Hand-over note after the visit to a hill-farming contractor

The customer mows steep hay meadows that a tractor can't enter. He wants a remote-controlled slope mower: a single-axle machine with a 29 kW petrol engine and a front cutter bar of 3.5 m cut, led by a handlebar or by radio. We expect to build 100 a year.

What it must do:
- Work up, down and across slopes of 30 degrees on wet grass, with the bar staying on the ground.
- Mow at up to 7 km/h and leave a stubble of 40 to 60 mm.
- Let the bar follow cross falls of 8 degrees either way, relative to the machine.
- Be no wider than 4.2 m at work. With the cutter taken off, it rides on a road trailer, so the legal 2.55 m applies.
- Weigh no more than 600 kg dry.

The operator walks behind. The grips must set to 0.9 m or lower for a short driver and to 1.1 m or higher for a tall one, and swing at least 0.3 m to either side so that he can keep out of the swath. He may lean on each grip with 250 N. By radio he stands up to 80 m away. If he lets go, presses stop or loses the link, the knives must stop and the machine must hold itself on the slope.

It lives outdoors in dust, chaff, rain and mud, meets stones and banks, and is hosed down. Knives are changed in the field with hand tools.

The maker is a typical builder of farm machinery: its own sheet metal, welding, machining and assembly, with outside suppliers for castings, forgings, plastics, rubber, powder metal, springs, gears, heat treatment, coating, hydraulics and electronics.

# The design

**What a 30 degree meadow asks**

At 600 kg the machine weighs 5.9 kN, and 30 degrees pulls it downhill with 5.9 × sin 30 = 2.9 kN. A tyre on wet grass holds about half its load, while the slope asks for tan 30 = 0.58, so tyres slide. I take two wide rollers with 90 steel-tipped spikes each, 65 mm high.

One 315 cm³ orbital motor drives each roller directly. At 180 bar and 88 % it gives 790 Nm, so both push with 2 × 790 / 0.354 = 4.5 kN. That leaves 1.5 kN for rolling and for the bar. At 60 rpm the speed is 8 km/h. Each motor carries its roller on tapered bearings, and the hub meets the drum at its middle disc, so the overhang stays short.

**Keeping the bar down on a climb**

With the axle forward, I estimate the centre of mass 136 mm ahead of the axle and 423 mm above the ground. The bar would lift at atan(136/423) = 18 degrees. For 30 degrees it must lie 244 mm ahead.

About 60 kg of ballast on the bar would do that, but takes an estimated 546 kg to 606 kg and loads the bar all day. A rear caster would run where the operator walks. So the axle slides: 250 mm rearward puts the centre of mass 307 mm ahead, good for 36 degrees.

The axle beam, a 140 mm steel box, runs on two 40 mm chromed rods in bronze bushes. With half the weight and 1,000 Nm on each rod near the end of travel, bending stays within 1,020 Nm / 6,283 mm³ = 162 MPa. The ram carries the rollers' thrust, 2 × 1,000 / 0.354 = 5.6 kN at peak. Pulling, it has 877 mm² × 100 bar = 8.8 kN. A self-aligning coupler leaves the guiding to the rods.

**Two knives instead of one**

A single knife must travel the full 70 mm pitch. Its back, sections and rivets weigh about 6.5 kg, so at 1,200 rpm it shakes the bar with 6.5 × 125.7² × 0.035 = 3.6 kN. Two knives in opposition travel 39 and 41 mm and largely cancel. At 8 km/h the machine advances 56 mm per stroke, within the section's 76 mm edge.

A 30 cm³ gear motor turns a crank with two eccentrics of 11.5 mm throw. Rods and hanging rockers take the motion down to the knives. At the relief valve 88 Nm / 0.0115 m × 125/210 gives about 4.5 kN at a knife. Short pitmans with ball joints absorb the small swing, and an alloy steel guide takes their side thrust. The drive stands on the shoe at the bar's left end.

Each knife hangs on swinging arms, nine below and ten sprung ones above. Thus only the sections rub along the bar.

At the outer end of its stroke the upper knife comes about 12 mm out of the divider's window. A steel cover on two M8 bolts encloses it there, 18 mm deep inside. Its front leans so that grass slides past, and it is open below for the chaff.

**A portal to carry 3.5 m**

The bar's back is 80 × 12 mm. Resting loosely on its two ends, it would sag some 60 mm under its own weight, more than the stubble. Two skids between the end runners support it. Hanging the bar from its middle would put a bracket in the crop, so a portal holds both ends and the grass passes beneath.

Its beam is a 90 × 90 × 5 mm aluminium box. At full shift the bar tips up onto its runners' rear ends, the right one 1,140 mm ahead of the axle, and on level ground that end carries at most 546 × 9.81 × 307/1,140 = 1.4 kN. I design for 1.6 kN on one end; a 30 degree descent with the axle forward could bring 546 × 9.81 × (136 cos 30 + 423 sin 30)/895 = 2.0 kN and is to be tested. If the 1.6 kN stand on the far end, the beam sees 1.6 kN × 1.84 m = 2.9 kNm and about 85 MPa across its corners, below the roughly 110 MPa left beside a weld. At 2.0 kN it is 106 MPa, which leaves nothing for bumps, so a thicker wall must be worked out, with the welds' fatigue. The same section in steel would add 30 kg ahead of the axle.

The portal rolls on a 50 mm pin, set 175 mm left of the middle, under its own weight, so that it lifts level. Rubber buffers meet at 10 degrees and a steel horn at 12. No motor is needed.

**Handlebar**

The stem swings 20 degrees to either side and the bar tilts 15 degrees up or down. Ball lock pins hold each setting; clamp levers take up play. With 250 N on each grip, the 40 × 3 mm stem tube sees 530 Nm / 3,003 mm³ = 176 MPa in S355.

**Power, oil and wiring**

Rollers and knives at rated load take 9.9 + 9.6 = 19.5 kW. At 75 % overall efficiency the engine gives 26 of its 29 kW. It drives a tandem swash-plate pump for travel and a gear pump for knives and shift. Engine, pumps, motors, cylinder, valves, cooler, battery, switches and radio are bought.

The wheel motors' lines lie in a flat U under the body that rolls as the axle shifts. The drive hoses keep 92 and 120 mm radius; they need 90. The knife hoses run inside the beam, through three couplers of which no two can be swapped.

Two separate relay channels feed the solenoids. Without current the pumps centre, the knives stop and springs close the wheel brakes.

**What 100 a year means for making it**

- Chassis, axle, handlebar and shoes are S355 and S235, laser cut, folded, bent, sawn or turned, and welded in jigs. They need no dies.
- Tanks are folded 2.5 mm aluminium, welded to 6 mm bases.
- Hood, cowl and grille are vacuum formed in ASA. Their walls lean so that they leave a single-sided mould.
- Rockers, knife heads and pitmans are milled from alloy steel; shafts are turned.
- Dies go mainly to the repeated pieces: 18,000 spikes a year, with cold-headed tips, sintered saddles and moulded cones, and 10,000 blanked knife sections. The tyres also need a mould, and the knife guard an extrusion die.

**Assembly and service**

Valves, controller, oil tank and the portal's head go on the coated chassis first. The axle follows, and its rods slide through it from behind. Then come the power pack, fuel tank, battery, cooler and hood, the handlebar, and the rollers. The portal drops over a tapered head and takes two M16 bolts. The bar, drive and knives follow.

For a knife change, two bolts free the head guide's cap and one nut the knife's hook. The upper arms are levered aside, the divider's cover is unbolted and the knife is drawn out through the right-hand divider.

**Check against the brief**

- 29 kW: met by the bought engine.
- 3.5 m cut: met, 50 sections × 70 mm.
- Stubble 40 to 60 mm: met on hard, flat ground, 45 mm with the axle forward. With it fully back the bar tips up by about 2 degrees, and the section tips at its left end cut at an estimated 56 mm; with the knives 5 mm higher over the runners it would be 61 mm. Missed on turf with the axle fully back: the spikes sink in and tip the bar further, which uses up the 4 mm left once the rollers sink 4 × 980 / 360 = 11 mm, by the distances from the left heel to axle and section tips. With the axle forward it is missed too, once they sink 15 × 730 / 360 = 30 mm. So this heel, on which the parked portal stands, must fold up for mowing: that gives an estimated 59 mm with the rollers 40 mm deep, to be tested. Its hinge and lock, which have to carry the parked portal, are to be worked out.
- 7 km/h: met. 8 km/h takes 315 cm³ × 60 rpm = 19 l/min a motor, and each pump displaces 7 cm³ × 3,600 rpm = 25 l/min.
- 30 degree slopes: 36 degrees estimated with the axle fully back, and about atan(1,190/423) = 70 across. Missed on a climb if he leans on the grips: at least 500 N × 1.5 m = 0.75 kNm lift the bar, and only 5.36 kN × (307 cos 30 − 423 sin 30) mm = 0.29 kNm hold it down. More axle travel, or a tail skid that carries before the bar lifts, is to be worked out. The engine leans 7.5 degrees forward, so its maker must confirm its oil supply at 37.5 degrees on a descent. Stability and spike grip are to be tested.
- Cross fall 8 degrees: met, 10 either way to the buffers.
- Width 4.2 m: met, 3.81 m over the upper knife's cover.
- Width 2.55 m without cutter: met, 2.43 m over the rollers.
- 600 kg dry: the budget is 490 kg, but the parts add up to an estimated 546 kg without hoses. To be weighed.
- Grip height: met on hard ground with the axle forward, 0.82, 1.02 and 1.20 m, in these three steps only. With it fully back the grips lie about 80 mm lower or a little more, so the top step has no margin over 1.1 m when the handlebar is swung aside; to be tested. Missed on turf for a tall driver: with the rollers 40 mm deep the grips drop by 40 × 2,630 / 880 = 120 mm, by the distances from the runners' rear ends to grips and axle, and the top step falls to 1.08 m even with the axle forward. So the knee's cheeks need a fourth lock hole 15 degrees higher, and a longer slot for the clamp: that gives an estimated 1.35 m on hard ground, and 1.19 m on such turf with the axle fully back. The larger cheeks are to be worked out.
- Grip offset 0.3 m: met, at least 0.36 m either way.
- 250 N a grip: met in the tubes, 176 of S355's 355 MPa. Not shown for the stem's plates, welds and lock pins.
- Radio 80 m: the receiver is rated for 100 m; to be tested on site.
- Stopping and holding: provided for. Each brake must hold 2.94 kN × 0.354 / 2 = 520 Nm; to be tested.
- Knife change with hand tools: provided for with spanners and a lever; to be tried in the field.
- Dust, rain, mud and hosing down: to be tested.

Weak spots:
- Nothing lifts the bar under power. By hand it takes about 400 N at the grips with the axle forward, and about 1,000 N with it fully back, twice their design load, so the axle must run forward first. Whether the customer needs a powered lift is still to be asked.
- There is no rear support. On a climb, safety rests on the controller running the axle back and stopping the drive in time. A tail skid bolted under the handlebar's post must catch the machine before it goes over, at 30 degrees and with 250 N on each grip; its length and clearance are to be worked out.
- When one bar end stands on a bank, the horn carries about 19 kN, and I estimate 300 MPa in the nose plate's lip, close to yield. With 2.0 kN on that end it would be 300 × 2.0/1.6 = 375 MPa, beyond it, so the lip needs ribs or more thickness.
- On a 30 degree cross slope, a stone under one end of a roller could bring a 10 mm middle disc in the drum to yield. The disc is 12 mm thick, which leaves (10/12)² = 69 % of that stress for about 2 kg more a machine; to be tested.

The model that follows still lacks the tail skid, the folding heel and the handlebar's fourth step. I don't release it until all three are drawn in and tried, and beam, lip and stem joints are worked out.

design.py (build123d, millimetres) builds the pieces and their assembly, and ends with product, the parts list, where each made piece names the folder of its shop programs. Its other words: bodies: what moves as one, the first standing still; joins: how the copies of a body hold; joints: a tree, each at 0 in the pose drawn; stops: copies that meet at the end of a range; loops: pins that close a linkage; rolls: how it runs on the floor; cables: drawn only; order: each copy with the way it comes from, and how far; show: about six seconds of the product at work; along: threaded on before the wire is fixed; limbs: a latch, tab or flap that bends as part of its piece; yearly: how many are made in a year; spec: the ratings, loads, sizes and flows of such a product; drives: what moves each axis; tools: tool points with their payload. Part 1 of 7:

FILE: design.py
"""Single-axle slope mower, 29 kW, with spike rollers and a 3.5 m double-knife portal bar."""

from contextlib import contextmanager
from functools import cache
from math import atan2, cos, degrees, pi, radians, sin, sqrt, tan

from build123d import *

# x is the machine's left, -y is forward. The origin lies on the floor under the middle of the axle.

# Spike rollers, along the axle from the middle
DRUM_R, DRUM_T, DRUM_W, DRUM_X = 290, 5, 367, 444
DISC_T, RING_T, END_RING_T, RING_BORE = 12, 5, 10, 352
DISC_X = DRUM_X + DRUM_W
ROLLER_END = DISC_X + DISC_T + DRUM_W
RINGS, RING_PITCH, SPIKES, STAGGER, SPIKE_PHASE = 5, 75, 9, 20, 6
RING_FIRST = (DRUM_W - (RINGS - 1) * RING_PITCH) / 2
CONE_D, CONE_H, CONE_TOP, TIP_H, TIP_D, TIP_AF = 52, 38, 20, 27, 7, 17
TIP_SHOULDER, TIP_SHANK, TIP_THREAD, SPIKE_NUT = 14, 58, 18, (21.8, 15, 13.5)
SADDLE_D, SADDLE_FLATS, SADDLE_TOP, SADDLE_H, SADDLE_RIM, SADDLE_BORE = 34, 30, 20, 6, 3, 10.2  # each tip is clamped to the drum through a steel saddle, and its cone is only a cover
SHOULDER_L = CONE_H - SADDLE_H
RIM_D, RIM_T, RIM_DEPTH, RIM_FLANGE, RIM_RING_T, RIM_PCD, RIM_SCREWS, RIM_EYE = 348, 2, 360, 414, 4, 386, 12, 80
TYRE_R, TYRE_BEAD, TYRE_W, TYRE_SLEEVE = 302, 8, 24, (10, 7)  # sleeves stop the rim screws with the bead squeezed 12 %
TYRE_HOLE = 0.96 * TYRE_SLEEVE[0]
AXLE_Z = (DRUM_R + CONE_H + TIP_H) * cos(radians(10 - SPIKE_PHASE)) + TIP_D / 2 * sin(radians(10 - SPIKE_PHASE))

# Axle beam, wheel motors, hubs and axle shift
AXLE_BOX, AXLE_T, AXLE_HALF, BULKHEAD_T = 140, 3, 640, 10
AXLE_WINDOW, AXLE_WINDOW_R, AXLE_WINDOW_X, HATCH_D, HATCH_X = (-60, 60, -40, 56), 20, 106, 100, 415  # the windows let the torch at the bulkhead, and the hatches a spanner at the motors' unions
FLANGE_T, MOTOR_PILOT, MOTOR_PCD, MOTOR_FLANGE_T, MOTOR_REAR = 12, 125, 162, 18, 480
HUB_X, HUB_L, HUB_D, HUB_T, HUB_PILOT, HUB_PCD, HUB_BOLTS = 763, 60, 170, 16, 90, 140, 5
TAPER_D, TAPER, HUB_KEY, HUB_KEY_TO = 45, 0.1, 12, 25  # wheel motor shaft, 45 mm, taper 1:10, key DIN 6885
ROD_D, ROD_X, ROD_PILOT, ROD_FLOAT = 40, 265, 30, 0.1  # each rod is bolted at its front end, and floats at the rear
GUIDE_D, GUIDE_L, GUIDE_SEAT, GUIDE_BUSH_L, GUIDE_LIP, WIPER = 60, 184, 46, 40, 3, (52, 7)
SHIFT, RAM_D, RAM_BOLTS, BOSS_D, BOSS_Y, BOSS_L, BOSS_THREAD = 250, 22, (64, 64), 34, -30, 50, 28
LINK_D, LINK_L, LINK_HOLE = 40, 66, 46  # a self-aligning coupler between boss and ram leaves the guiding to the rods
BOSS_FACE, RAM_SHOULDER = BOSS_Y + BOSS_L, BOSS_Y + BOSS_L + LINK_L

# The lines to the wheel motors lie flat between axle and floor, in a U that rolls as the axle shifts
LOOP_X, LOOP_Y = -14, -88  # the middle of its bow, with the axle forward
LOOP_LINES = {"outer": (16, 120), "inner": (16, 92), "drain": (12, 72), "brake": (8, 58), "pickup": (3.6, 49)}  # diameter and bend radius; the drive hoses need 90
LOOP_Z, PORT_ROWS = {1: 110, -1: 86}, {1: 122, -1: 148}  # the left motor's layer lies over the right one's, and hangs from the pump's front row of ports
CLAMP_X, CLAMP_Y, CLAMP_T, CLAMP_H, CLAMP_GRIP = (-146, -45), -56, 15, 12, 0.97
CLAMP_BOLTS, CLAMP_Z = [(-120, CLAMP_Y), (-52, CLAMP_Y)], {1: AXLE_BOX / 2 + 3 * CLAMP_H, -1: AXLE_BOX / 2 + CLAMP_H}

# Chassis, in the body's frame: origin on the axle, nose down by PITCH
PITCH = 7.5
FLOOR_Z, TUB_T, TUB_HALF, TUB_FRONT, TUB_REAR = 130, 3, 345, -225, 250
TUB_SIDE = [(TUB_FRONT, FLOOR_Z - TUB_T), (TUB_FRONT, 235), (-174, 335, 10), (-28, 474, 10), (TUB_REAR, 490, 6), (TUB_REAR, FLOOR_Z - TUB_T)]
FLOOR_WINDOW, FLOOR_WINDOW_R = (-45, 122, 85, 240), 14
RAIL, RAIL_T, RAIL_X, RAIL_END = 40, 3, 175, 700
RAIL_TOP, RAIL_NOTCH = FLOOR_Z - TUB_T, (RAIL_X - RAIL / 2 - 0.1, RAIL_X + RAIL / 2 + 0.1)
CROSS_T, REAR_T, CROSS_HALF, CROSS_LOW, CROSS_FRONT, CROSS_REAR = 8, 10, 300, -42, -118, 350
LOOP_NOTCH, LANE_WINDOW, RAM_LANES = (-146, 118, 55), (-32, 32, 84, 112), (-18, 0, 16)  # for the wheel motors' loop, and for the shift's hoses and lead
BRACE_X, BRACE_T, BRACE_END = 75, 6, 55  # two ribs take the ram's force from the rear cross plate into the engine plate
NOSE_T, NOSE_X, NOSE_LIP, NOSE_LOW = 10, (-215, 400), -295, -8
DECK_T, DECK_HALF, DECK_WINDOW = 5, 195, (-25, 55, 410, 530)  # engine plate
DECK_Z = RAIL_TOP + DECK_T
HOOP_D, HOOP_Y, HOOP_R, TUBE_T = 30, 675, 75, 2
HOOP_PATH = [(x * (TUB_HALF + HOOP_D / 2), y, DECK_Z + HOOP_D / 2) for x, y in ((-1, 190), (-1, HOOP_Y), (1, HOOP_Y), (1, 190))]
TRAY_T, TRAY_X, TRAY_Y = 3, -392, (256, 650)
TRAY_Z = DECK_Z + HOOP_D + TRAY_T

# Portal roll; its pin lies under the portal's weight, so that the bar lifts level
ROLL_X, ROLL_Z, ROLL_RANGE, PIN_D, PIN_BAR = RAIL_X, 49, 10, 50, 56
ROLL_TUBE_D, ROLL_SEAT, ROLL_TUBE_Y, ROLL_BUSH_L, ROLL_LIP = 76, 60, -258, 40, 4
ROLL_TUBE_END = CROSS_FRONT + 7
ROLL_TUBE_L = ROLL_TUBE_END - ROLL_TUBE_Y
PIN_END = ROLL_TUBE_END + ROLL_LIP + 0.2
PIN_JOURNAL = ROLL_TUBE_L + 2 * ROLL_LIP + 0.4
STOP_T, BUFFER_D, BUFFER_H, BUFFER_X, BUFFER_Y = 12, 40, 20, 110, -271
HORN_X, HORN_ROLL = (170, 186), 12  # at this roll a steel horn lies flat on the nose plate's lip, beside the squeezed buffer
HEAD_T, HEAD_HALF, HEAD_BOLT_X, HEAD_BOLT_Z, HEAD_TIE_Z, HEAD_PLAY = 8, 140, 115, -215, -172, 0.5
HEAD_KNEE, HEAD_LEAD = -140, 12  # both plates lean in at the top, and lead the saddle home

# Engine, pumps and what the hood hides
ENGINE_X, ENGINE_Z, PTO_Y, ENGINE_REAR = 40, 300, 285, 665
ENGINE_FEET = [(ENGINE_X + x, y) for x in (-95, 95) for y in (330, 520)]
BELL_L, BELL_D, BELL_BORE, BELL_FLANGE, BELL_PCD, BELL_T = 104, 144, 128, 190, 165, 12
SAE_PILOT, SAE_BOLTS = 82.55, 106.4  # SAE A pump and motor flange
PUMP_L, GEAR_PUMP_L, COUPLING_SCREWS = 215, 115, (16, 80)
OIL_X, OIL_Y, OIL_TOP, OIL_SLOPE, TANK_T, TANK_BASE_T = (135, 314), (-195, 250), 400, (265, -85), 2.5, 6  # 18 litres, filled to 14; its front slopes under the hood's nose
OIL_BOLTS, OIL_BAFFLE, OIL_FILLER = [(225, -210), (295, -210), (327, 200), (124, 35)], (50, 340), (245, 208)
FILTER_AT, FILTER_BOLTS, FILTER_SEAT_T, FILTER_HOLE, FILTER_SEAL, SEAL_GROOVE = (250, -15), 88, 12, 61, (66, 3), 2.3
OIL_OUTLETS, OIL_DRAIN, MOTOR_DRAIN, WHEEL_DRAINS = [(85, 170), (180, 170)], (-134, 255), (175, 200), {1: (210, 185), -1: (228, 215)}
BREATHER_AT = (225, 75)  # over the middle of the oil, where it stays in the air on 45 degrees either way; the filler is sealed
OIL_BOSSES, TANK_BOSS = {"Sight glass": (280, 300), "Drain plug": (280, 152), "Oil sensor": (240, 200)}, (30, 14)  # M16 x 1.5, in the rear wall
SPIGOT_L, SPIGOT_BEAD, SUCTION, DRAIN, FUEL = 30, 0.6, (32, 27), (13, 9), (8, 5)  # hose and bore
FILTER_Z = OIL_TOP + FILTER_SEAT_T
BATTERY_AT, BATTERY, BATTERY_FRAME_T, BATTERY_BAR_T = (-260, 110), (126, 166, 175), 5, 5
BATTERY_BOLTS = [(BATTERY_AT[0] - 30, BATTERY_AT[1] + y) for y in (-93, 93)]
BLOCK_AT, BLOCK, BLOCK_BOLTS = (5, -180), (200, 70, 104), [(x, y) for x in (-70, 80) for y in (-24, 24)]
# Cartridge cavities of the common sizes 08-4, 12-2 and 12-3: the UN thread's diameter, pitch and depth; each step's diameter and depth; the side ports' depths
SMALL_UN, LARGE_UN = (19.05, 25.4 / 16, 12.7), (26.99, 25.4 / 12, 19)
CAVITIES = {"shift": (SMALL_UN, [(17.48, 19), (15.88, 33.3), (14.27, 47.6), (12.7, 56)], (14.3, 28.7, 42.9)),
            "bypass": (LARGE_UN, [(24.9, 36.5), (23.8, 47)], (26.5,)),
            "knives": (LARGE_UN, [(24.9, 36.5), (23.8, 62), (22.23, 73.4)], (26.5, 53.5))}
# At its mouth each has the O-ring's seat of SAE J1926: width and depth of the taper, diameter and length of the cartridge's neck, bore and cord of the ring (-908, -912)
MOUTH_TAPER, MOUTHS = 15, {SMALL_UN: ((20.6, 2.5), (16.7, 3.2), (16.36, 2.21)), LARGE_UN: ((29.2, 3.3), (23.9, 4), (23.47, 2.95))}
VALVE_X, CAVITY_LEAD, PORT_PITCH, GALLERY_D, SHIFT_BORE = {"shift": -70, "bypass": 5, "knives": 65}, 30, 1.5, 14, 6
PRESSURE_Z, LINK_Z, LINK_X, RETURN_Y = 18, 43, -38, -12  # the return gallery runs beside the cartridges, not through them
CASE_AT, CASE, CASE_WALL, CASE_LEDGE, LID_T, GASKET_T = (-270, -112), (206, 128, 34), 6, 12, 4, 3
LID_SLEEVE = (7, 2)  # stops the lid with the foam squeezed by a third
LID_Z = CASE[2] + LID_SLEEVE[1]
CASE_SCREWS = [(x * (CASE[0] / 2 - 6), y * (CASE[1] / 2 - 6)) for x in (-1, 1) for y in (-1, 1)]
CASE_FEET, CASE_FLOOR = [(x, y) for x in (-60, 60) for y in (-59, 59)], 5
BOARD, BOARD_T, BOARD_SCREWS = (176, 104), 1.6, [(x, y) for x in (-82, 82) for y in (-46, 46)]
BOARD_TOP = CASE_LEDGE + BOARD_T
# Three sealed headers, no two alike, stand on the board and reach out through the lid: the place and length of each
HEADERS, HEADER_W, HEADER_H, PLUG_H = {"Machine": ((-38, 33), 64), "Console": ((43, 33), 48), "Power": ((68, -24), 24)}, 23, 40, 22
HEADER_FLANGE, HEADER_EAR, HEADER_BOSS = (5, 4), (7.5, 12), 5.5  # width and thickness; reach of screw and ear. Two screws draw each flange against the lid, and its bosses stop the seal like the lid's sleeves
HEADER_PINS = {"Machine": ((12, 11, 12), 4, 1.75), "Console": ((8, 7, 8), 4, 1.75), "Power": ((2, 2), 8, 2.6)}  # rows, pitch, hole
FUSE_AT, TILT_AT, RELAYS_AT, FUSE_SCREWS = (-135, 110), (-135, -20), (-88, 190), [(0, -39), (0, 39)]
WALL_Y, WALL_T, WALL_Z, WALL_BOLTS = 165, 3, (405, 465), [(195, 422), (195, 450)]
COOLER_Z, COOLER_SIZE, COOLER_T, FAN_D, COOLER_BOLTS, COOLER_PORTS = 540, 260, 63, 226, (225, 225), [(-105, -100), (105, -100)]
LAMP_Z, LAMP_Y, LAMP_PITCH = 760, 190, 114

# Fuel tank and silencer
FUEL_Y, FUEL_IN, FUEL_TOP, FUEL_BELLY = (284, 622), -220, 608, (-394, 400)
FUEL_Z = TRAY_Z + TANK_BASE_T
FUEL_BACK = [(-262, FUEL_TOP), (-262, 425), (FUEL_IN, 385), (FUEL_IN, FUEL_Z)]  # it steps away from the cylinder head
FUEL_SKIN = [(-374, FUEL_Z), FUEL_BELLY, (-382, FUEL_TOP), FUEL_BACK[0]]
SHIELD_X, SHIELD_Y, SHIELD_Z, SHIELD_T, SHIELD_TABS = -238, (300, 560), (420, 612), 2, (440, 570)  # open above and below, so that air rises behind it
FUEL_TAP, FUEL_BAFFLES, FUEL_BAFFLE_TOP = (-278, sum(FUEL_Y) / 2), (400, 508), 375  # the outlet lies in the middle of the floor, between two baffles
FUEL_BOLTS = [(x, y) for x in (-305, -250) for y in (FUEL_Y[0] - 14, FUEL_Y[1] + 14)]
FILLER_AT, FILLER_D, FILLER_H = (-322, 520), 56, 24
SILENCER_AT, SILENCER_Z, EXHAUST_AT, STAY_AT, STAY_T = (283, 735), (290, 695), (296, 400, 560), (278, 615, 560), 4

# Hood: a point and the outward direction of each facet of its left half
HOOD_T, HOOD_R, HOOD_BLEND, HOOD_FOOT, HOOD_LOW, HOOD_TOP = 3, 22, 3, 197, 250, 735
SHELL_PLAY, GRILLE_PLAY = 0.25, 0.45  # a formed wall may come out so much thicker
HOOD_FACETS = [((0, 0, 530), (0.09, -0.09, 1)), ((359, -56, 493), (0.065, -0.775, 0.63)), ((319, -215, 298), (0.075, -0.93, 0.36)),
               ((390, -23, 425), (1, -0.045, 0.25)), ((390, -23, 425), (0.917, -0.33, 0.25))]
# The hood is trimmed from above, so its steep flanks run out to a thin edge, which is scraped blunt by hand
HOOD_TRIM = [(345, -300), (389, -20), (397, 258), (305, 258), (290, 205, 12), (245, 200, 12), (165, 140, 12),
             (-165, 140, 12), (-226, 186), (-222, 112, 12), (-300, 112, 12), (-305, 258), (-397, 258), (-389, -20), (-345, -300)]
HOOD_WINDOW = [(-24, -80, 12), (24, -80, 12), (62, 85, 12), (-62, 85, 12)]
HOOD_SCREWS = [(3, 225, 465), (3, 20, 452), (4, -135, 360)]  # facet, y, z
HUMP_SCREWS = [(115, 664), (100, 600)]
EYES = [(-204, 336), (-204, 364), (-204, 392), (-168, 392), (-168, 364), (-168, 336), (175, 395), (215, 340)]  # six lamps on the right of the nose, two on its left
STANDOFF_D, STANDOFF_L = 16, 49
# The hump fans round HUMP_AT: angle, half width and radius of its shoulder, half width and radius of its crown
HUMP_AT, HUMP_FLARE = (150, 380), 0.6
HUMP = [(-20, 45, 300, 20, 312), (5, 58, 302, 24, 320), (28, 88, 280, 38, 320), (55, 123, 296, 62, 334), (85, 165, 330, 98, 348), (125, 185, 320, 115, 338)]
# The grille, seen along GRILLE_AIM: half widths, and heights from the hump's axis
GRILLE_T, GRILLE_GAP, GRILLE_AIM, GRILLE_FOOT, GRILLE_LOW = 3, 1 + SHELL_PLAY, 44, 200, 253
GRILLE_TRIM = [(28, -212), (58, -145, 150), (84, -79, 200), (121, 57), (163, 237, 15)]
GRILLE_SLOTS = [(21 + 6 * k, -30 + 28 * k) for k in range(8)]
RIB_T, RIB_H, RIB_TOOTH, RIB_ANGLES, RIB_X, RIB_SCREWS = 15, 13, 7, range(22, 87, 2), (75, 0.2, 0.045), (32, 80)  # RIB_X: on the hump's axis, and its growth with y and z

# Handlebar
STEM_D, STEM_T, POST_T, POST_Y, POST_R, POST_TOP, POST_PLATE_T, STEM_PLATE_T = 40, 3, 4, 740, 80, 236, 16, 8
BRACKET_Y, BRACKET_T, BRACKET_H, COLLAR_D, COLLAR_T = (576, 644), 8, 64, 26, 5
POST_PATH = [(0, 560, RAIL_TOP - STEM_D / 2), (0, POST_Y, RAIL_TOP - STEM_D / 2), (0, POST_Y, POST_TOP)]
SWING, SWING_RANGE, SWING_R = 5, (-25, 15), 52
LOCK_D, LOCK_R, SWING_HOLES, POST_HOLES = 10, 66, (160, 180, 200), (180, 205)  # a pin locks each setting, a clamp takes up its play
STEM_Y, KNEE_Y, KNEE_Z, CHEEK_T, RAISE, RAISE_RANGE, RAISE_R = (30, 375), 415, 22, 6, 31.5, (-15, 15), 36
STEM_Z = STEM_PLATE_T + STEM_D / 2
RECEIVER_Y, RECEIVER_BOLTS = (130, 230), [(150, -25), (210, -25)]
SPINE_HEAD_Y, SPINE_Y, BAR_Y, BAR_D, BAR_R, BAR_HALF, GRIP_HALF, GRIP_REACH, GRIP_DROP, GRIP_L = -25, (90, 512), 497, 26, 60, 235, 365, 375, 54, 135
BAR_Z = RAIL / 2 + BAR_D / 2
GRIP_Y, GRIP_Z = BAR_Y + GRIP_REACH * cos(radians(GRIP_DROP)), BAR_Z - GRIP_REACH * sin(radians(GRIP_DROP))
BAR_PATH = [(-GRIP_HALF, GRIP_Y, GRIP_Z), (-BAR_HALF, BAR_Y, BAR_Z), (BAR_HALF, BAR_Y, BAR_Z), (GRIP_HALF, GRIP_Y, GRIP_Z)]
CONSOLE_Y, CONSOLE_HALF, CONSOLE_T, CONSOLE_TOP, PANEL_T = (125, 468), (92, 198), 2, 62, 3
JUNCTION_AT, LEAD_HOLES = (-75, 370), [(-150, 60), (150, 60)]
CONTROLS = {"stop": (0, 100), "key": (-90, 90), "knife": (70, 90), "shift": (115, 90), "radio": (-130, 90), "throttle": (160, 90)}
COWL_T, COWL_LOW, COWL_END, COWL_SCREWS = 3, 25, 480, [(190, 47), (300, 47), (410, 47)]
COWL_FACETS = [((230, 470, 25), (1, -0.31, 0.12)), ((224, 470, 82), (0.78, -0.2, 0.65)), ((0, 364, 170), (0.06, 0.08, 1)),
               ((0, 225, 154), (0.06, -0.13, 1)), ((0, 122, 110), (0.08, -0.45, 1)), ((0, 88, 40), (0.15, -1, 0.42))]
COWL_STEP = ((133, 300, 150), (1, -0.2, 0.12))  # the crown stands on the shoulder with this flank, which runs out at both ends

# Portal, in its own frame: origin on the beam's upper rear edge, sloping down forward by SLOPE
SLOPE, BEAM_Y, BEAM_Z = 26, -436, 587
BEAM, BEAM_T, BEAM_HALF, LEG_T = 90, 5, 1695, 3
PORTAL_X = -196  # the bar's middle lies to the right of the machine's
LEG_END, LEG_OUT, LEG_IN, GUSSET_X, GUSSET_KNEE = -390, 1778, 1724, 1537, (1635, -205)
SPLAY = atan2(LEG_OUT - BEAM_HALF, -LEG_END)
FOOT_X, FOOT_W, FOOT_Y, FOOT_Z, FOOT_BOLTS = 1752, 72, -875, (232, 410), (258, 380)
CENTRE_T, CENTRE_PLATE = 12, [(350, -28, 14), (148, -258, 14)]
COUPLERS, COUPLER_Y, SHELF_T = (-58, 2, 62), 30, 6
# Return, feed and case drain: no hose fits another's place. Thread, flats, the sleeve's diameter, and where it starts: the return has its sleeve on the hose's half
COUPLER_KINDS = {"Return coupler": (22, 30, 34, 58), "Hose coupler": (22, 30, 34, 46), "Drain coupler": (18, 24, 28, 46)}
HOSE_HOLE, HOSE_LANES, BEAM_INLETS, BEAM_OUTLETS = 50, (-65, -45, -25), (470, 400, 330), (1400, 1330, 1260)  # in the rear wall

# Cutter bar, over the floor
SHEAR_Z, KNIFE_Y, KNIFE_PITCH, SECTIONS = 45, -1020, 70, 50
SECTION_T, SECTION_L, SECTION_BASE, SECTION_TIP, BEVEL, LAND = 2.5, 80, 4, 16, 25, 0.2  # the edges include 39 degrees
BACK_W, BACK_T, BACK_L, BACK_R = 20, 6, 3503, 0.8
UPPER_X, LOWER_X = -1982, -1947
RIVET_D, RIVET_SINK, RIVET_HEAD, RIVET_X = 5, 8, (8.8, 3), 17.5  # round head rivets, DIN 660
RIVET_SEAT = (11, 4)  # in the knife heads the rivets lie sunk, since a guide arm swings past them
BAR_X, BAR_FRONT, BAR_W, BAR_T, BAR_LOW = (-1975, 1560), -1000, 80, 12, 40
BAR_TOP, SOLE_Z = BAR_LOW + BAR_T, BAR_LOW - BAR_T
BAR_END_BOLTS, BAR_DOWELS, DOWEL = [(-1958, -960), (-1918, -960), (1514, -940), (1544, -980)], [(1514, -982), (1544, -938)], (8, 24)
SOLE_END, HEEL_END = -1900, -730

# Guide arms: each swings on an upright pivot, and its dog point screw stands in a lug on the knife
GUIDE_PITCH = 6 * KNIFE_PITCH
LOWER_ARMS = [-1772, *(-1422 + GUIDE_PITCH * k for k in range(7)), 1413]
UPPER_ARMS, END_ARMS = [-1667 + GUIDE_PITCH * k for k in range(8)], [-1877, 1448]
BOW_R, BOW_W, BOW_Y, BOW_END, BOW_EYE = 75, 26, -925, -992, 50
BLOCK_T, GUIDE_BOLTS = 15, [(43, -978), (43, -944)]
PIVOT_Y = {"lower": BOW_Y + BOW_R - BOW_W / 2, "upper": -895}
PIVOT_D, PIVOT_SEAT, PIVOT_FLANGE, PIVOT_LIP, PIVOT_BUSH_L, PIVOT_BOSS, PIVOT_BOSS_L, PIVOT_COLLAR, PIVOT_WASHER, PIVOT_NIPPLE = 20, 23, 30, 1.5, 10, 36, 28, 2, 3, 17
PIVOT_L = PIVOT_COLLAR + PIVOT_BOSS_L + 2 * PIVOT_LIP + 0.2
ARM_Z = {"lower": SOLE_Z - PIVOT_LIP - PIVOT_COLLAR, "upper": BAR_TOP + PIVOT_BOSS_L + PIVOT_LIP + PIVOT_COLLAR}  # the face that lies on the pivot's collar
ARM_T, ARM_W, ARM_TIP_W, LEAF_T, LEAF_LOW, LEAF_KNEES, LEAF_FREE = 12, 30, 22, 3, 65.5, (-1029, -922), 5  # each leaf presses with 130 N
LUG_Y, LUG_T, LUG_W, LUG_NOSE, SOCKET_DEEP, DOG_D, DOG_L, DOG_SCREW_L, THIN_NUT = -1042, 6, 50, 9, 4.5, 7, 5.25, 20, 5
SKIDS, SKID_W, SKID_T, SKID_BOLTS = [UPPER_ARMS[2], UPPER_ARMS[5]], 40, 5, (-988, -966)

# Knife guard, in two halves; it lies on the upper arms' screws, and both lips are flared
GUARD_X, GUARD_L, GUARD_T, GUARD_TOP, GUARD_LOW, GUARD_OFF = {"right": -1925, "left": -201}, 1721, 2.5, 75, 11, 210
GUARD_PATH = [(-992, GUARD_TOP + 7), (-1004, GUARD_TOP), (-1052, GUARD_TOP), (-1098, 53), (-1127, 19), (-1100, GUARD_LOW), (-1024, GUARD_LOW), (-1012, GUARD_LOW - 7)]
STRAP_X, STRAP_W, STRAP_T, STRAP_RIVETS, STRAP_ROOT, STRAP_LIFT = (328, 1427), 12, 0.8, (-1038, -1022), -1014, 13
STRAP_Z, STRAP_HOOK = GUARD_TOP + GUARD_T, BAR_FRONT + BAR_W + 0.5
STRAP_PATH = [(-1046, STRAP_Z), (STRAP_ROOT + 4, STRAP_Z), (-988, 92), (STRAP_HOOK, 71), (STRAP_HOOK, 33), (-893, 63)]

# Divider and drive shoe
UPRIGHT_T, UPRIGHT_W = 10, 76
DIVIDER_T, RUNNER_W, RUNNER_T, RUNNER_R, RUNNER_RISE, RUNNER_KNEE, RUNNER_TOP = 4, 30, 5, 260, 58, -1288, 208
DIVIDER_X = PORTAL_X - FOOT_X - UPRIGHT_W / 2
DIVIDER_TAB, DIVIDER_RIM, DIVIDER_WINDOW = (-1036, 212, 26), 22, (-1120, -1002, 28, 92)  # the knives are drawn out through the window
COVER_T, COVER_Z, COVER_X, COVER_BOLTS = 2, (22, 98), DIVIDER_X - DIVIDER_T, [(-1139, 76), (-977, 76)]  # the upper knife comes 12 mm out of the window
COVER_PATH = [(COVER_X, -1150), (COVER_X, -1126), (COVER_X - 18, -1080), (COVER_X - 18, -1000), (COVER_X, -990), (COVER_X, -966)]
KEEL_X, KEEL_BACK, SHOE_X, SHOE_T, SHOE_CORNER, SHOE_TOP = PORTAL_X + FOOT_X, 22, 1795, 3, -1128, 168
GUARD_TUBE_D, GUARD_TUBE_R, GUARD_TUBE_PATH = 25, 100, [(KEEL_X, FOOT_Y - UPRIGHT_T, 326), (KEEL_X, -1115, 326), (KEEL_X, -1372, 212)]

# Knife drive
SIDES = {"lower": 1, "upper": -1}  # the crank's front end works the lower knife, its rear end the upper
CRANK_X, CRANK_Z, THROW, ROD_L, CRANK_D, KEY_W = 1710, 135, 11.5, 100, 25, 8
SMALL_END_X = CRANK_X - sqrt(ROD_L**2 - THROW**2)
# A pitman with a ball joint at each end ties each rocker to its knife. It lies beyond the other knife's stroke.
HOOK_PIN_X, PITMAN_L, PITMAN_W, PITMAN_LIP = 1615, 36, 35, 1
BALL_BORE, BALL_D, BALL_SEAT, BALL_W, BALL_RING_W = 15, 22, 26, 12, 9  # spherical plain bearing GE 15 ES 2RS, ISO 12240
STUD_HEAD, STUD_THREAD, STUD_L, STUD_NUT, STUD_WASHER, GREASE_D = (19, 3), 12, 39, (26, 18, 12), (28, 2), 3
ROCKER_X = HOOK_PIN_X + PITMAN_L
ROCKER_Z, ROCKER_T, ROCKER_TOP, ROCKER_TAIL, ROCKER_TAIL_T, ROCKER_FORK = 260, 40, 24, 15, 12, (-34, 72)  # the fork's ends, from the link pin
ROCKER_SHAFT_D, ROCKER_SHAFT_END, ROCKER_SEAT, NEEDLE_L, THRUST_T, THRUST_PLAY = 25, 20, 32, 18, 1, 0.1  # two needle bearings HK 2518 RS
PITMAN_Z = {name: SHEAR_Z - hand * (SECTION_T + BACK_T / 2) for name, hand in SIDES.items()}  # level with the knife's back, which it then doesn't bend
HOOK_X, HOOK_HEEL, HOOK_CROWN, HOOK_BEVEL, STEP_R, HEAD_FOOT, HEAD_RIVETS = (HOOK_PIN_X - 32, HOOK_PIN_X + PITMAN_W / 2), 9, 21, 11, 3, 10, 5
HOOK_ROOT_R = 5  # the foot blends into the hook, where every stroke bends it
# distances from the knife line, forward for the lower knife's parts and rearward for the upper's
FOOT_OUT, ECCENTRIC_AT, ROD_AT, CHEEK_OUT, STAND_IN, STAND_AT, STAND_OUT = 14, 21, 24, 50, 58, 60, 80
ROCKER_AT = STAND_IN - THRUST_T - 2 * THRUST_PLAY - ROCKER_T
BALL_AT, HOOK_AT = ROCKER_AT - BALL_W / 2, (ROCKER_AT + STUD_WASHER[1], ROCKER_AT + ROCKER_TAIL_T)
ECCENTRIC_D, BIG_END, SMALL_END, LINK_PIN_D, RING_W, SMALL_END_W, ROD_LIP = 60, 95, 37, 20, 18, 17, 2  # bearings 6012 and NA 4904
ECCENTRIC_L, ROD_MID = ROD_AT - ECCENTRIC_AT + RING_W, ROD_AT + RING_W / 2
SEAT_PRESS, NEEDLE_PRESS, LEAD_IN = 0.02, 0.04, 0.5  # seats are bored so much under the ring: of a ball bearing, and of a needle bearing, which has no shoulder
JOURNAL_D, THROW_SEAT = CRANK_D + 0.01, ECCENTRIC_D + 0.02  # ground to k5 and m5
FLYWHEEL_D, FLYWHEEL_T, FLYWHEEL_BORE, FLYWHEEL_PRESS, FLYWHEEL_STOP = 146, 30, 36, 0.05, 42  # it keeps the speed within 10 % as the knives turn back
STAND_T, STAND_BORE, STAND_LIP, STAND_PCD, STAND_BOLTS = STAND_OUT - STAND_IN, 52, 46, 70, (-28, 28)
LANTERN_L, LANTERN_RECESS, SLEEVE_D, SLEEVE_L, SLEEVE_SCREWS, CRANK_TAIL = 72, 14, 42, 70, (15, 42), 102
BASE_X, BASE_FRONT, BASE_NOTCH, BASE_REAR = (1498, 1662, SHOE_X), -1112, (1694, 56), -862
# Both hooks slide between a guide and its cap, which take the pitmans' side thrust
HEAD_GUIDE_X, HEAD_GUIDE_Y, HEAD_GUIDE_R = (1570, 1610), (-952, -900), 0.5  # y: where it lies on the drive's base
HEAD_GUIDE_LOW, HEAD_GUIDE_SEAT, HEAD_GUIDE_TOP, HEAD_GUIDE_STEP = 10, 50, 83, -960  # the cap stands on the seat, behind the step
HEAD_GUIDE_BOLTS, HEAD_GUIDE_DOWELS, HEAD_GUIDE_DOWEL_Z = [(1600, -939), (1580, -913)], [(1580, -939), (1600, -913)], 32
HOOK_PLAY, HOOK_SIDE_PLAY, HOOK_SWING, LAND_W, LAND_AT, CAP_LIP = 0.2, 0.5, 1.4, 7, {"lower": 20, "upper": 21}, 6  # the lands lie between each hook's washer and nut
STROKES = {name: 2 * THROW * (ROCKER_Z - z) / (ROCKER_Z - CRANK_Z) for name, z in PITMAN_Z.items()}  # together 79, for a pitch of 70

# Frames
WORLD = Location()
BODY = Pos(0, 0, AXLE_Z) * Rot(PITCH, 0, 0)
PORTAL = Pos(0, BEAM_Y, BEAM_Z) * Rot(SLOPE, 0, 0)
STEM = BODY * Pos(0, POST_Y, POST_TOP + POST_PLATE_T) * Rot(0, 0, SWING)
HANDLE = STEM * Pos(0, KNEE_Y, KNEE_Z) * Rot(RAISE, 0, 0)
PTO = BODY * Pos(ENGINE_X, PTO_Y, ENGINE_Z) * Rot(90, 0, 0)
CRANK = Pos(CRANK_X, KNIFE_Y, CRANK_Z) * Rot(90, 0, 0)
X, Y, Z = Vector(1, 0, 0), Vector(0, 1, 0), Vector(0, 0, 1)


# ---------------------------------------------------------------- sketches and features
def top(z=0):
    return Plane.XY.offset(z)


def front(y=0):
    """Sketched in x and z; it looks forward."""
    return Plane.XZ.offset(-y)


def side(x=0):
    """Sketched in y and z; it looks to the left."""
    return Plane.YZ.offset(x)


def at(frame, point):
    return (frame * Pos(point)).position


def way(frame, direction):
    return (at(frame, direction) - frame.position).normalized()


def aim(point, direction):
    return Location(Plane(point, z_dir=direction))


def circle_of(d, count, start=0):
    return [(d / 2 * cos(a), d / 2 * sin(a)) for a in (radians(start + 360 * k / count) for k in range(count))]


def on_radius(r, angles):
    return [circle_of(2 * r, 1, angle)[0] for angle in angles]


def corners_of(size, centre=(0, 0)):
    return [(centre[0] + x * size[0] / 2, centre[1] + y * size[1] / 2) for x in (-1, 1) for y in (-1, 1)]


def both_sides(half):
    return [*half, *((-p[0], *p[1:]) for p in reversed(half) if p[0])]


def outline(plane, points, corner=fillet):
    """A closed sketch; a point's third size rounds or chamfers that corner."""
    with BuildSketch(plane) as sketch:
        Polygon(*[p[:2] for p in points], align=None)
        for u, v, size in (p for p in points if len(p) > 2):
            corner(sketch.vertices().sort_by_distance((u, v, 0))[0], size)
    return sketch.sketch


def window(plane, u0, u1, v0, v1, r=0):
    return outline(plane, [(u, v, r) if r else (u, v) for u, v in ((u0, v0), (u1, v0), (u1, v1), (u0, v1))])


def circles(plane, d, points=((0, 0),)):
    with BuildSketch(plane) as sketch:
        with Locations(*points):
            Circle(d / 2)
    return sketch.sketch


def hexagon(plane, flats, points=((0, 0),)):
    with BuildSketch(plane) as sketch:
        with Locations(*points):
            RegularPolygon(flats / 2, 6, major_radius=False)
    return sketch.sketch


def beside(points, t):
    """The line that runs t to the left of a line of points."""
    spots = [Vector(*p[:2]) for p in points]
    left = [Z.cross(b - a).normalized() for a, b in zip(spots, spots[1:])]
    return [tuple(p + (a + b) * (t / (1 + a.dot(b))))[:2] for p, a, b in zip(spots, [left[0], *left], [*left, left[-1]])]


def folded(plane, points, t, r):
    """The section of a bent sheet: one face runs through the points, the metal lies to their left, r is the inside radius."""
    near, far = list(points), beside(points, t)
    for k in range(1, len(points) - 1):
        a, b, c = (Vector(*p[:2]) for p in points[k - 1 : k + 2])
        inner = points[k][2] if len(points[k]) > 2 else r
        turns_left = (b - a).cross(c - b).Z > 0
        near[k], far[k] = (*points[k][:2], inner + t * turns_left), (*far[k], inner + t * (not turns_left))
    return outline(plane, near + far[::-1])


def arc_slot(plane, centre, r, angles, width):
    with BuildSketch(plane) as sketch:
        SlotArc(Edge.make_circle(r, Plane((*centre, 0)), *angles), width)
    return sketch.sketch


def key_slot(plane, length, width):
    with BuildSketch(plane) as sketch:
        SlotOverall(length, width)
    return sketch.sketch


def turn(profile):
    """Revolves (radius, z) points about z; a third size is a chamfer."""
    revolve(outline(Plane.XZ, profile, chamfer), Axis.Z)


def cut(sketch, depth=None):
    """Cuts a sketch into the piece, against its plane's direction, or right through."""
    extrude(sketch, amount=-depth if depth else 4000, both=not depth, mode=Mode.SUBTRACT)


def tapped(plane, d, points, depth, pitch=None):
    """Blind threads, with the core hole three pitches deeper."""
    pitch = pitch or PITCHES[d]
    cut(circles(plane, d, points), depth)
    cut(circles(plane, d - pitch, points), depth + 3 * pitch)


def lead_in(plane, d, point=(0, 0)):
    """Chamfers the mouth of a bore."""
    with Locations(plane.location * Pos(point)):
        Cone(d / 2, d / 2 + LEAD_IN, LEAD_IN, align=(Align.CENTER, Align.CENTER, Align.MAX), mode=Mode.SUBTRACT)


def block(x0, x1, y0, y1, z0, z1, r=0, mode=Mode.ADD):
    extrude(window(top(z0), x0, x1, y0, y1, r), amount=z1 - z0, mode=mode)


def stud(point, direction, d, length, mode=Mode.ADD):
    extrude(circles(Plane(point, z_dir=direction), d), amount=length, mode=mode)


def nipple(point, direction, flats=22, length=26):
    """A hose end with a 24 degree cone, on a bought unit."""
    extrude(hexagon(Plane(point, z_dir=direction), flats), amount=length * 0.55)
    stud(point, direction, flats * 0.85, length)


def bent_tube(points, d, wall, r):
    with BuildLine() as path:
        FilletPolyline(*points, radius=r)
    with BuildSketch(Plane(points[0], z_dir=Vector(points[1]) - Vector(points[0]))) as section:
        Circle(d / 2)
        if wall:
            Circle(d / 2 - wall, mode=Mode.SUBTRACT)
    sweep(section.sketch, path.line)


def box_tube(plane, size, wall, r, length):
    with BuildSketch(plane) as section:
        if r:
            RectangleRounded(size, size, r)
            RectangleRounded(size - 2 * wall, size - 2 * wall, r - wall, mode=Mode.SUBTRACT)
        else:
            Rectangle(size, size)
            Rectangle(size - 2 * wall, size - 2 * wall, mode=Mode.SUBTRACT)
    extrude(section.sketch, amount=length)


def ring(outer, bore, length):
    with BuildPart() as part:
        extrude(circles(top(), outer), amount=length)
        cut(circles(top(), bore))
    return part.part


PITCHES = {3: 0.5, 4: 0.7, 5: 0.8, 6: 1, 8: 1.25, 10: 1.5, 12: 1.75, 14: 2, 16: 2, 20: 2.5}
CLEAR = {3: 3.4, 4: 4.5, 5: 5.5, 6: 6.6, 8: 9, 10: 11, 12: 13.5, 14: 15.5, 16: 17.5}
BOX_R = 6  # corner of welded steel box sections


# ---------------------------------------------------------------- hood, grille and cowl
def facet(facets, k, hand=1, inset=0):
    (x, y, z), (a, b, c) = facets[k]
    normal = Vector(hand * a, b, c).normalized()
    return Plane(Vector(hand * x, y, z) - normal * inset, z_dir=normal)


def on_facet(facets, k, hand, point, direction):
    """Where a line meets a facet, and the facet's outward direction."""
    plane = facet(facets, k, hand)
    return Vector(point) + direction * ((plane.origin - Vector(point)).dot(plane.z_dir) / direction.dot(plane.z_dir)), plane.z_dir


def faceted(facets, inset, low, rear, r):
    """A block cut back to its facets, with all their edges blended."""
    with BuildPart() as part:
        block(-450, 450, -350, rear, low, 700)
        for k in range(len(facets)):
            for hand in (1, -1):
                split(bisect_by=facet(facets, k, hand, inset), keep=Keep.BOTTOM)
        fillet([e for e in part.edges() if e.center().Z > low + 0.01 and e.center().Y < rear - 0.01], r - inset)
    return part.part


def fan(angle):
    return Plane((0, *HUMP_AT), x_dir=X, z_dir=(0, -sin(radians(angle)), -cos(radians(angle))))


def hump_corners(row):
    _, shoulder, shoulder_r, crown, crown_r = row
    return [Vector(shoulder + HUMP_FLARE * (shoulder_r - 70), 70), Vector(shoulder, shoulder_r), Vector(crown, crown_r), Vector(0, crown_r)]


def hump_section(k, inset):
    """Flank, shoulder and crown, each moved in so far that the wall is even, square to the surface."""
    plane, corners = fan(HUMP[k][0]), hump_corners(HUMP[k])
    lines = [(Vector(0, 1), 70 + inset)]
    for j, shares in enumerate(((0.35, 0.85), (0.35, 0.65), (0.4, 0.9))):
        inward, moved = Z.cross(corners[j + 1] - corners[j]).normalized(), []
        for share in shares:
            point = corners[j] * (1 - share) + corners[j + 1] * share
            lean = hump_normal(plane.from_local_coords(point)).dot(plane.z_dir) if inset else 0
            moved.append(point + inward * inset / sqrt(1 - lean**2))
        normal = Z.cross(moved[1] - moved[0]).normalized()
        lines.append((normal, normal.dot(moved[0])))
    foot, *others = [((a * n.Y - b * m.Y) / m.cross(n).Z, (b * m.X - a * n.X) / m.cross(n).Z) for (m, a), (n, b) in zip(lines, lines[1:])]
    return outline(plane, both_sides([foot, *((*p, HOOD_R - inset) for p in others)]))


def hump_normal(point):
    return min(hump_loft(0).faces().filter_by(GeomType.BSPLINE), key=lambda face: face.distance_to(point)).normal_at(point)


@cache
def hump_loft(inset):
    sections = [hump_section(k, inset) for k in range(len(HUMP))]
    with BuildPart() as part:
        loft(sections)
    return part.part


@cache
def hump(inset):
    with BuildPart() as part:
        add(hump_loft(inset))
        split(bisect_by=Plane((0, 228 - inset, 520), z_dir=(0, 1, 0.12)), keep=Keep.BOTTOM)
    return part.part


@cache
def hood_body(inset):
    with BuildPart() as part:
        add(faceted(HOOD_FACETS, inset, HOOD_FOOT + HOOD_T - inset, 330, HOOD_R))
        add(hump(inset))
    return part.part


def on_hump(start, direction, inset=0):
    """Where a line from inside leaves the hump, and the outward direction there."""
    return max(hump(inset).solid().find_intersection_points(Axis(start, direction)), key=lambda hit: hit[0].dot(direction))


@cache
def hood_seats():
    """Points on the hood's outside, each with its outward direction."""
    hands = (1, -1)
    return {"skirt": [on_facet(HOOD_FACETS, k, hand, (0, y, z), X) for hand in hands for k, y, z in HOOD_SCREWS],
            "hump": [on_hump((0, y, z), X * hand) for hand in hands for y, z in HUMP_SCREWS],
            "eyes": [on_facet(HOOD_FACETS, 1, x / abs(x), (x, 0, z), Y) for x, z in EYES],
            "grille": [on_hump((0, *HUMP_AT), fan(14).y_dir), *(on_hump(*rib_ray(hand, angle)) for hand in hands for angle in RIB_SCREWS)]}


HOOD_HOLES = {"skirt": CLEAR[6], "hump": CLEAR[6], "eyes": 16, "grille": CLEAR[5]}
GRILLE = Plane((0, *HUMP_AT), x_dir=X, z_dir=fan(GRILLE_AIM).y_dir).location


def make_hood():
    with BuildPart() as part:
        add(faceted(HOOD_FACETS, 0, HOOD_FOOT + HOOD_T, 330, HOOD_R))
        add(hump(0))
        fillet(part.edges(Select.NEW), HOOD_BLEND)
        add(hood_body(HOOD_T), mode=Mode.SUBTRACT)
        extrude(outline(top(HOOD_LOW), HOOD_TRIM), amount=600, mode=Mode.INTERSECT)
        extrude(outline(top(560), HOOD_WINDOW), amount=300, mode=Mode.SUBTRACT)
        add([Solid.make_cylinder(HOOD_HOLES[kind] / 2, 8, Plane(p + n * 2, z_dir=-n))
             for kind, seats in hood_seats().items() for p, n in seats], mode=Mode.SUBTRACT)
    return part.part


def grille_body(inset):
    return hump(inset - GRILLE_GAP - GRILLE_T).moved(GRILLE.inverse())


def grille_trim():
    return outline(top(GRILLE_LOW), both_sides(GRILLE_TRIM))


def grille_slots():
    return [window(top(GRILLE_FOOT), -half, half, y - 8, y + 8, 6) for half, y in GRILLE_SLOTS]


def seats_in(frame, seats, lift):
    return [(at(frame.inverse(), p + n * lift), way(frame.inverse(), n)) for p, n in seats]


def make_grille():
    """A slotted shield over the hump's crown."""
    with BuildPart() as part:
        add(grille_body(0))
        add(grille_body(GRILLE_T), mode=Mode.SUBTRACT)
        extrude(grille_trim(), amount=200, mode=Mode.INTERSECT)
        extrude([slot.face() for slot in grille_slots()], amount=200, mode=Mode.SUBTRACT)
        add([Solid.make_cylinder(CLEAR[5] / 2, 8, Plane(p, z_dir=n)) for p, n in seats_in(GRILLE, hood_seats()["grille"], -1)], mode=Mode.SUBTRACT)
    return part.part


def rib_ray(hand, angle, across=0):
    """From the hump's axis outward, in the plane of a rib."""
    x, by_y, by_z = RIB_X
    out = fan(angle).y_dir
    return Vector(hand * x, *HUMP_AT) + rib_frame(hand).z_dir * across, (out + X * hand * (by_y * out.Y + by_z * out.Z)).normalized()


def rib_frame(hand):
    x, by_y, by_z = RIB_X
    return Plane((hand * x, *HUMP_AT), x_dir=(hand * by_y, 1, 0), z_dir=(1, -hand * by_y, -hand * by_z))


def rib_seats():
    return seats_in(rib_frame(1).location, hood_seats()["grille"][1:3], GRILLE_GAP + GRILLE_T)


def make_left_rib():
    """A toothed strip along the grille's slots."""
    under, over = [], []
    for k, angle in enumerate(RIB_ANGLES):
        rays = [rib_ray(1, angle, across) for across in (-RIB_T / 2, RIB_T / 2)]
        r = max((on_hump(start, out, -GRILLE_GAP - GRILLE_T)[0] - start).length for start, out in rays) + GRILLE_PLAY
        out = Vector(*tuple(way(rib_frame(1).location.inverse(), rays[0][1]))[:2])
        under.append(tuple(out * r)[:2])
        height = RIB_H + RIB_TOOTH * (k % 3 > 0) if 0 < k < len(RIB_ANGLES) - 1 else 5
        over.append(tuple(out * (r + height))[:2])
    with BuildPart() as part:
        extrude(outline(top(-RIB_T / 2), under + over[::-1]), amount=RIB_T, dir=Z)
        for p, n in rib_seats():
            tapped(Plane(p, z_dir=-n), 5, [(0, 0)], 11)
    return part.part


def make_right_rib():
    with BuildPart() as part:
        add(make_left_rib())
        mirror(about=top(), mode=Mode.REPLACE)
    return part.part


@cache
def cowl_body(inset):
    with BuildPart() as part:
        for facets in (COWL_FACETS, [COWL_STEP, *COWL_FACETS[2:]]):
            add(faceted(facets, inset, -inset, COWL_END + 30, 16))
    return part.part


COWL_SEATS = [on_facet(COWL_FACETS, 0, hand, (0, y, z), X) for hand in (1, -1) for y, z in COWL_SCREWS]


def make_cowl():
    with BuildPart() as part:
        add(cowl_body(0))
        add(cowl_body(COWL_T), mode=Mode.SUBTRACT)
        block(-300, 300, 0, COWL_END, COWL_LOW, 300, mode=Mode.INTERSECT)
        for p, n in COWL_SEATS:
            stud(p + n, -n, CLEAR[6], 6, Mode.SUBTRACT)
    return part.part


def make_standoff():
    with BuildPart() as part:
        turn([(0, 0), (STANDOFF_D / 2, 0, 0.5), (STANDOFF_D / 2, -STANDOFF_L, 0.5), (0, -STANDOFF_L)])
        tapped(top(), 6, [(0, 0)], 14)
    return part.part


def slanted_hole(seat, middle, t, d):
    """The slot that a round bar needs where it passes a wall aslant; middle is the wall's middle plane."""
    p, n = seat
    square = abs(n.dot(middle.z_dir))
    centre = p + n * ((middle.origin - p).dot(middle.z_dir) / n.dot(middle.z_dir))
    plane = Plane(centre + middle.z_dir * t / 2, x_dir=n - middle.z_dir * n.dot(middle.z_dir), z_dir=middle.z_dir)
    cut(key_slot(plane, (d + t * sqrt(1 - square**2)) / square + 0.2, d + 0.2), t)


# ---------------------------------------------------------------- chassis
def shifted(points, by):
    return [(x + by[0], y + by[1]) for x, y in points]


def make_tub():
    with BuildPart() as part:
        section = [(-TUB_HALF, 520), (-TUB_HALF, RAIL_TOP), (TUB_HALF, RAIL_TOP), (TUB_HALF, 520)]
        extrude(folded(front(TUB_REAR), section, TUB_T, 6), amount=TUB_REAR - TUB_FRONT)
        extrude(outline(side(), TUB_SIDE), amount=400, both=True, mode=Mode.INTERSECT)
        cut(window(top(), *FLOOR_WINDOW, FLOOR_WINDOW_R))
        cut(circles(top(), CLEAR[8], OIL_BOLTS + shifted(BLOCK_BOLTS, BLOCK_AT)))
        cut(circles(top(), CLEAR[6], BATTERY_BOLTS))
        cut(circles(top(), CLEAR[4], shifted([(-y, x) for x, y in CASE_FEET], CASE_AT) + [p for spot in (FUSE_AT, TILT_AT, RELAYS_AT) for p in shifted(FUSE_SCREWS, spot)]))
        cut(circles(side(), CLEAR[8], WALL_BOLTS))
        for p, n in hood_seats()["skirt"]:
            slanted_hole((p, n), side((TUB_HALF - TUB_T / 2) * p.X / abs(p.X)), TUB_T, STANDOFF_D)
    return part.part


def make_rail():
    with BuildPart() as part:
        box_tube(front(), RAIL, RAIL_T, BOX_R, RAIL_END - TUB_FRONT)
    return part.part

def cross_plate():
    """The outline of both cross plates, notched for the rails."""
    (inner, out), low = RAIL_NOTCH, RAIL_TOP - RAIL
    return outline(front(), both_sides([(CROSS_HALF, CROSS_LOW, 20), (CROSS_HALF, 30, 20), (out + 30, RAIL_TOP), (out, RAIL_TOP), (out, low), (inner, low), (inner, RAIL_TOP)]))


ROD_SEATS = [(-ROD_X, 0), (ROD_X, 0)]


def make_front_cross_plate():
    with BuildPart() as part:
        extrude(cross_plate(), amount=CROSS_T)
        cut(circles(front(), ROD_PILOT, ROD_SEATS))
        cut(circles(front(), ROLL_TUBE_D + 0.4, [(ROLL_X, ROLL_Z)]))
        cut(window(front(), *RAIL_NOTCH, ROLL_Z, RAIL_TOP))
        cut(window(front(), *LOOP_NOTCH, 2 * RAIL_TOP, 25))
        cut(circles(front(), 50, [(x, 5) for x in (-185, -95, 0)]))
    return part.part


def make_rear_cross_plate():
    with BuildPart() as part:
        extrude(cross_plate(), amount=REAR_T)
        cut(circles(front(), ROD_D + ROD_FLOAT, ROD_SEATS))
        cut(circles(front(), 36))
        cut(circles(front(), 10, corners_of(RAM_BOLTS)))
        cut(window(front(), *LANE_WINDOW, 12))
        cut(circles(front(), 60, [(x, 10) for x in (-185, 185)]))
    return part.part


def make_ram_brace():
    """It runs from the rear cross plate to the post's bracket, and its corners clear their welds."""
    start, end = CROSS_REAR + REAR_T, BRACKET_Y[0] - BRACKET_T
    with BuildPart() as part:
        points = [(start, CROSS_LOW), (start + 20, CROSS_LOW), (end, RAIL_TOP - BRACE_END), (end, RAIL_TOP, 8), (start, RAIL_TOP, 8)]
        extrude(outline(side(), points, chamfer), amount=BRACE_T / 2, both=True)
    return part.part


BUFFERS = [(ROLL_X - BUFFER_X, BUFFER_Y), (ROLL_X + BUFFER_X, BUFFER_Y)]


def make_nose_plate():
    right, left = NOSE_X
    with BuildPart() as part:
        section = [(NOSE_LIP, FLOOR_Z + 2), (TUB_FRONT, FLOOR_Z + 2), (TUB_FRONT, NOSE_LOW - 2)]
        extrude(folded(side(), section[::-1], NOSE_T, 15), amount=left, both=True)
        extrude(outline(front(), [(right, 140), (right, 80, 10), (ROLL_X - 50, NOSE_LOW, 15), (ROLL_X + 50, NOSE_LOW, 15), (left, 80, 10), (left, 140)]), amount=400, mode=Mode.INTERSECT)
        cut(circles(front(), ROLL_TUBE_D + 0.4, [(ROLL_X, ROLL_Z)]))
        cut(circles(top(), CLEAR[8], BUFFERS))
    return part.part


def make_roll_tube():
    with BuildPart() as part:
        turn([(ROLL_SEAT / 2, 0, 1), (ROLL_TUBE_D / 2, 0, 1), (ROLL_TUBE_D / 2, ROLL_TUBE_L, 1), (ROLL_SEAT / 2, ROLL_TUBE_L, 1)])
        stud((0, 0, ROLL_TUBE_L / 2), X, 6, ROLL_TUBE_D, Mode.SUBTRACT)  # grease goes in between the bushes
    return part.part


def flanged_bush(bore, seat, length, flange, lip):
    with BuildPart() as part:
        turn([(bore / 2, -lip, 0.5), (flange / 2, -lip), (flange / 2, 0), (seat / 2, 0), (seat / 2, length, 0.5), (bore / 2, length)])
    return part.part


def make_roll_bush():
    return flanged_bush(PIN_D, ROLL_SEAT + 0.09, ROLL_BUSH_L, 72, ROLL_LIP)


def make_engine_plate():
    with BuildPart() as part:
        block(-DECK_HALF, DECK_HALF, TUB_REAR, RAIL_END, RAIL_TOP, DECK_Z, 6)
        cut(circles(top(), CLEAR[10], ENGINE_FEET))
        cut(window(top(), -STEM_D / 2 - 1, STEM_D / 2 + 1, POST_Y - 95, RAIL_END + 20, 10))
        cut(window(top(), *DECK_WINDOW, 30))
    return part.part


def make_guard_hoop():
    with BuildPart() as part:
        bent_tube(HOOP_PATH, HOOP_D, TUBE_T, HOOP_R)
    return part.part


def make_tank_tray():
    with BuildPart() as part:
        section = [(TRAY_X, TRAY_Z + 32), (TRAY_X, TRAY_Z - TRAY_T), (-DECK_HALF + 15, TRAY_Z - TRAY_T), (-DECK_HALF + 15, DECK_Z)]
        extrude(folded(front(TRAY_Y[1]), section, TRAY_T, 6), amount=TRAY_Y[1] - TRAY_Y[0])
        cut(circles(top(), TANK_BOSS[0] + 12, [FUEL_TAP]))
        cut(circles(top(), CLEAR[8], FUEL_BOLTS))
    return part.part


def make_post():
    with BuildPart() as part:
        bent_tube(POST_PATH, STEM_D, POST_T, POST_R)
    return part.part


def make_post_bracket():
    """Carries the post's foot from rail to rail."""
    half, notch = RAIL_X - RAIL / 2, STEM_D / 2 + 0.1
    with BuildPart() as part:
        extrude(outline(front(), both_sides([(50, -BRACKET_H, 30), (half, -RAIL + BOX_R), (half, 0)])), amount=BRACKET_T)
        cut(window(front(), -notch, notch, -STEM_D / 2, 0))
        cut(circles(front(), 2 * notch, [(0, -STEM_D / 2)]))
    return part.part


def make_post_plate():
    with BuildPart() as part:
        extrude(outline(top(), [(-84, -55, 25), (75, -55, 35), (75, 70, 35), (-84, 70, 45)]), amount=-POST_PLATE_T)
        cut(circles(top(), 16))
        cut(circles(top(), 12, [(SWING_R, 0)]))
        cut(circles(top(), LOCK_D + 0.5, on_radius(LOCK_R, POST_HOLES)))
    return part.part
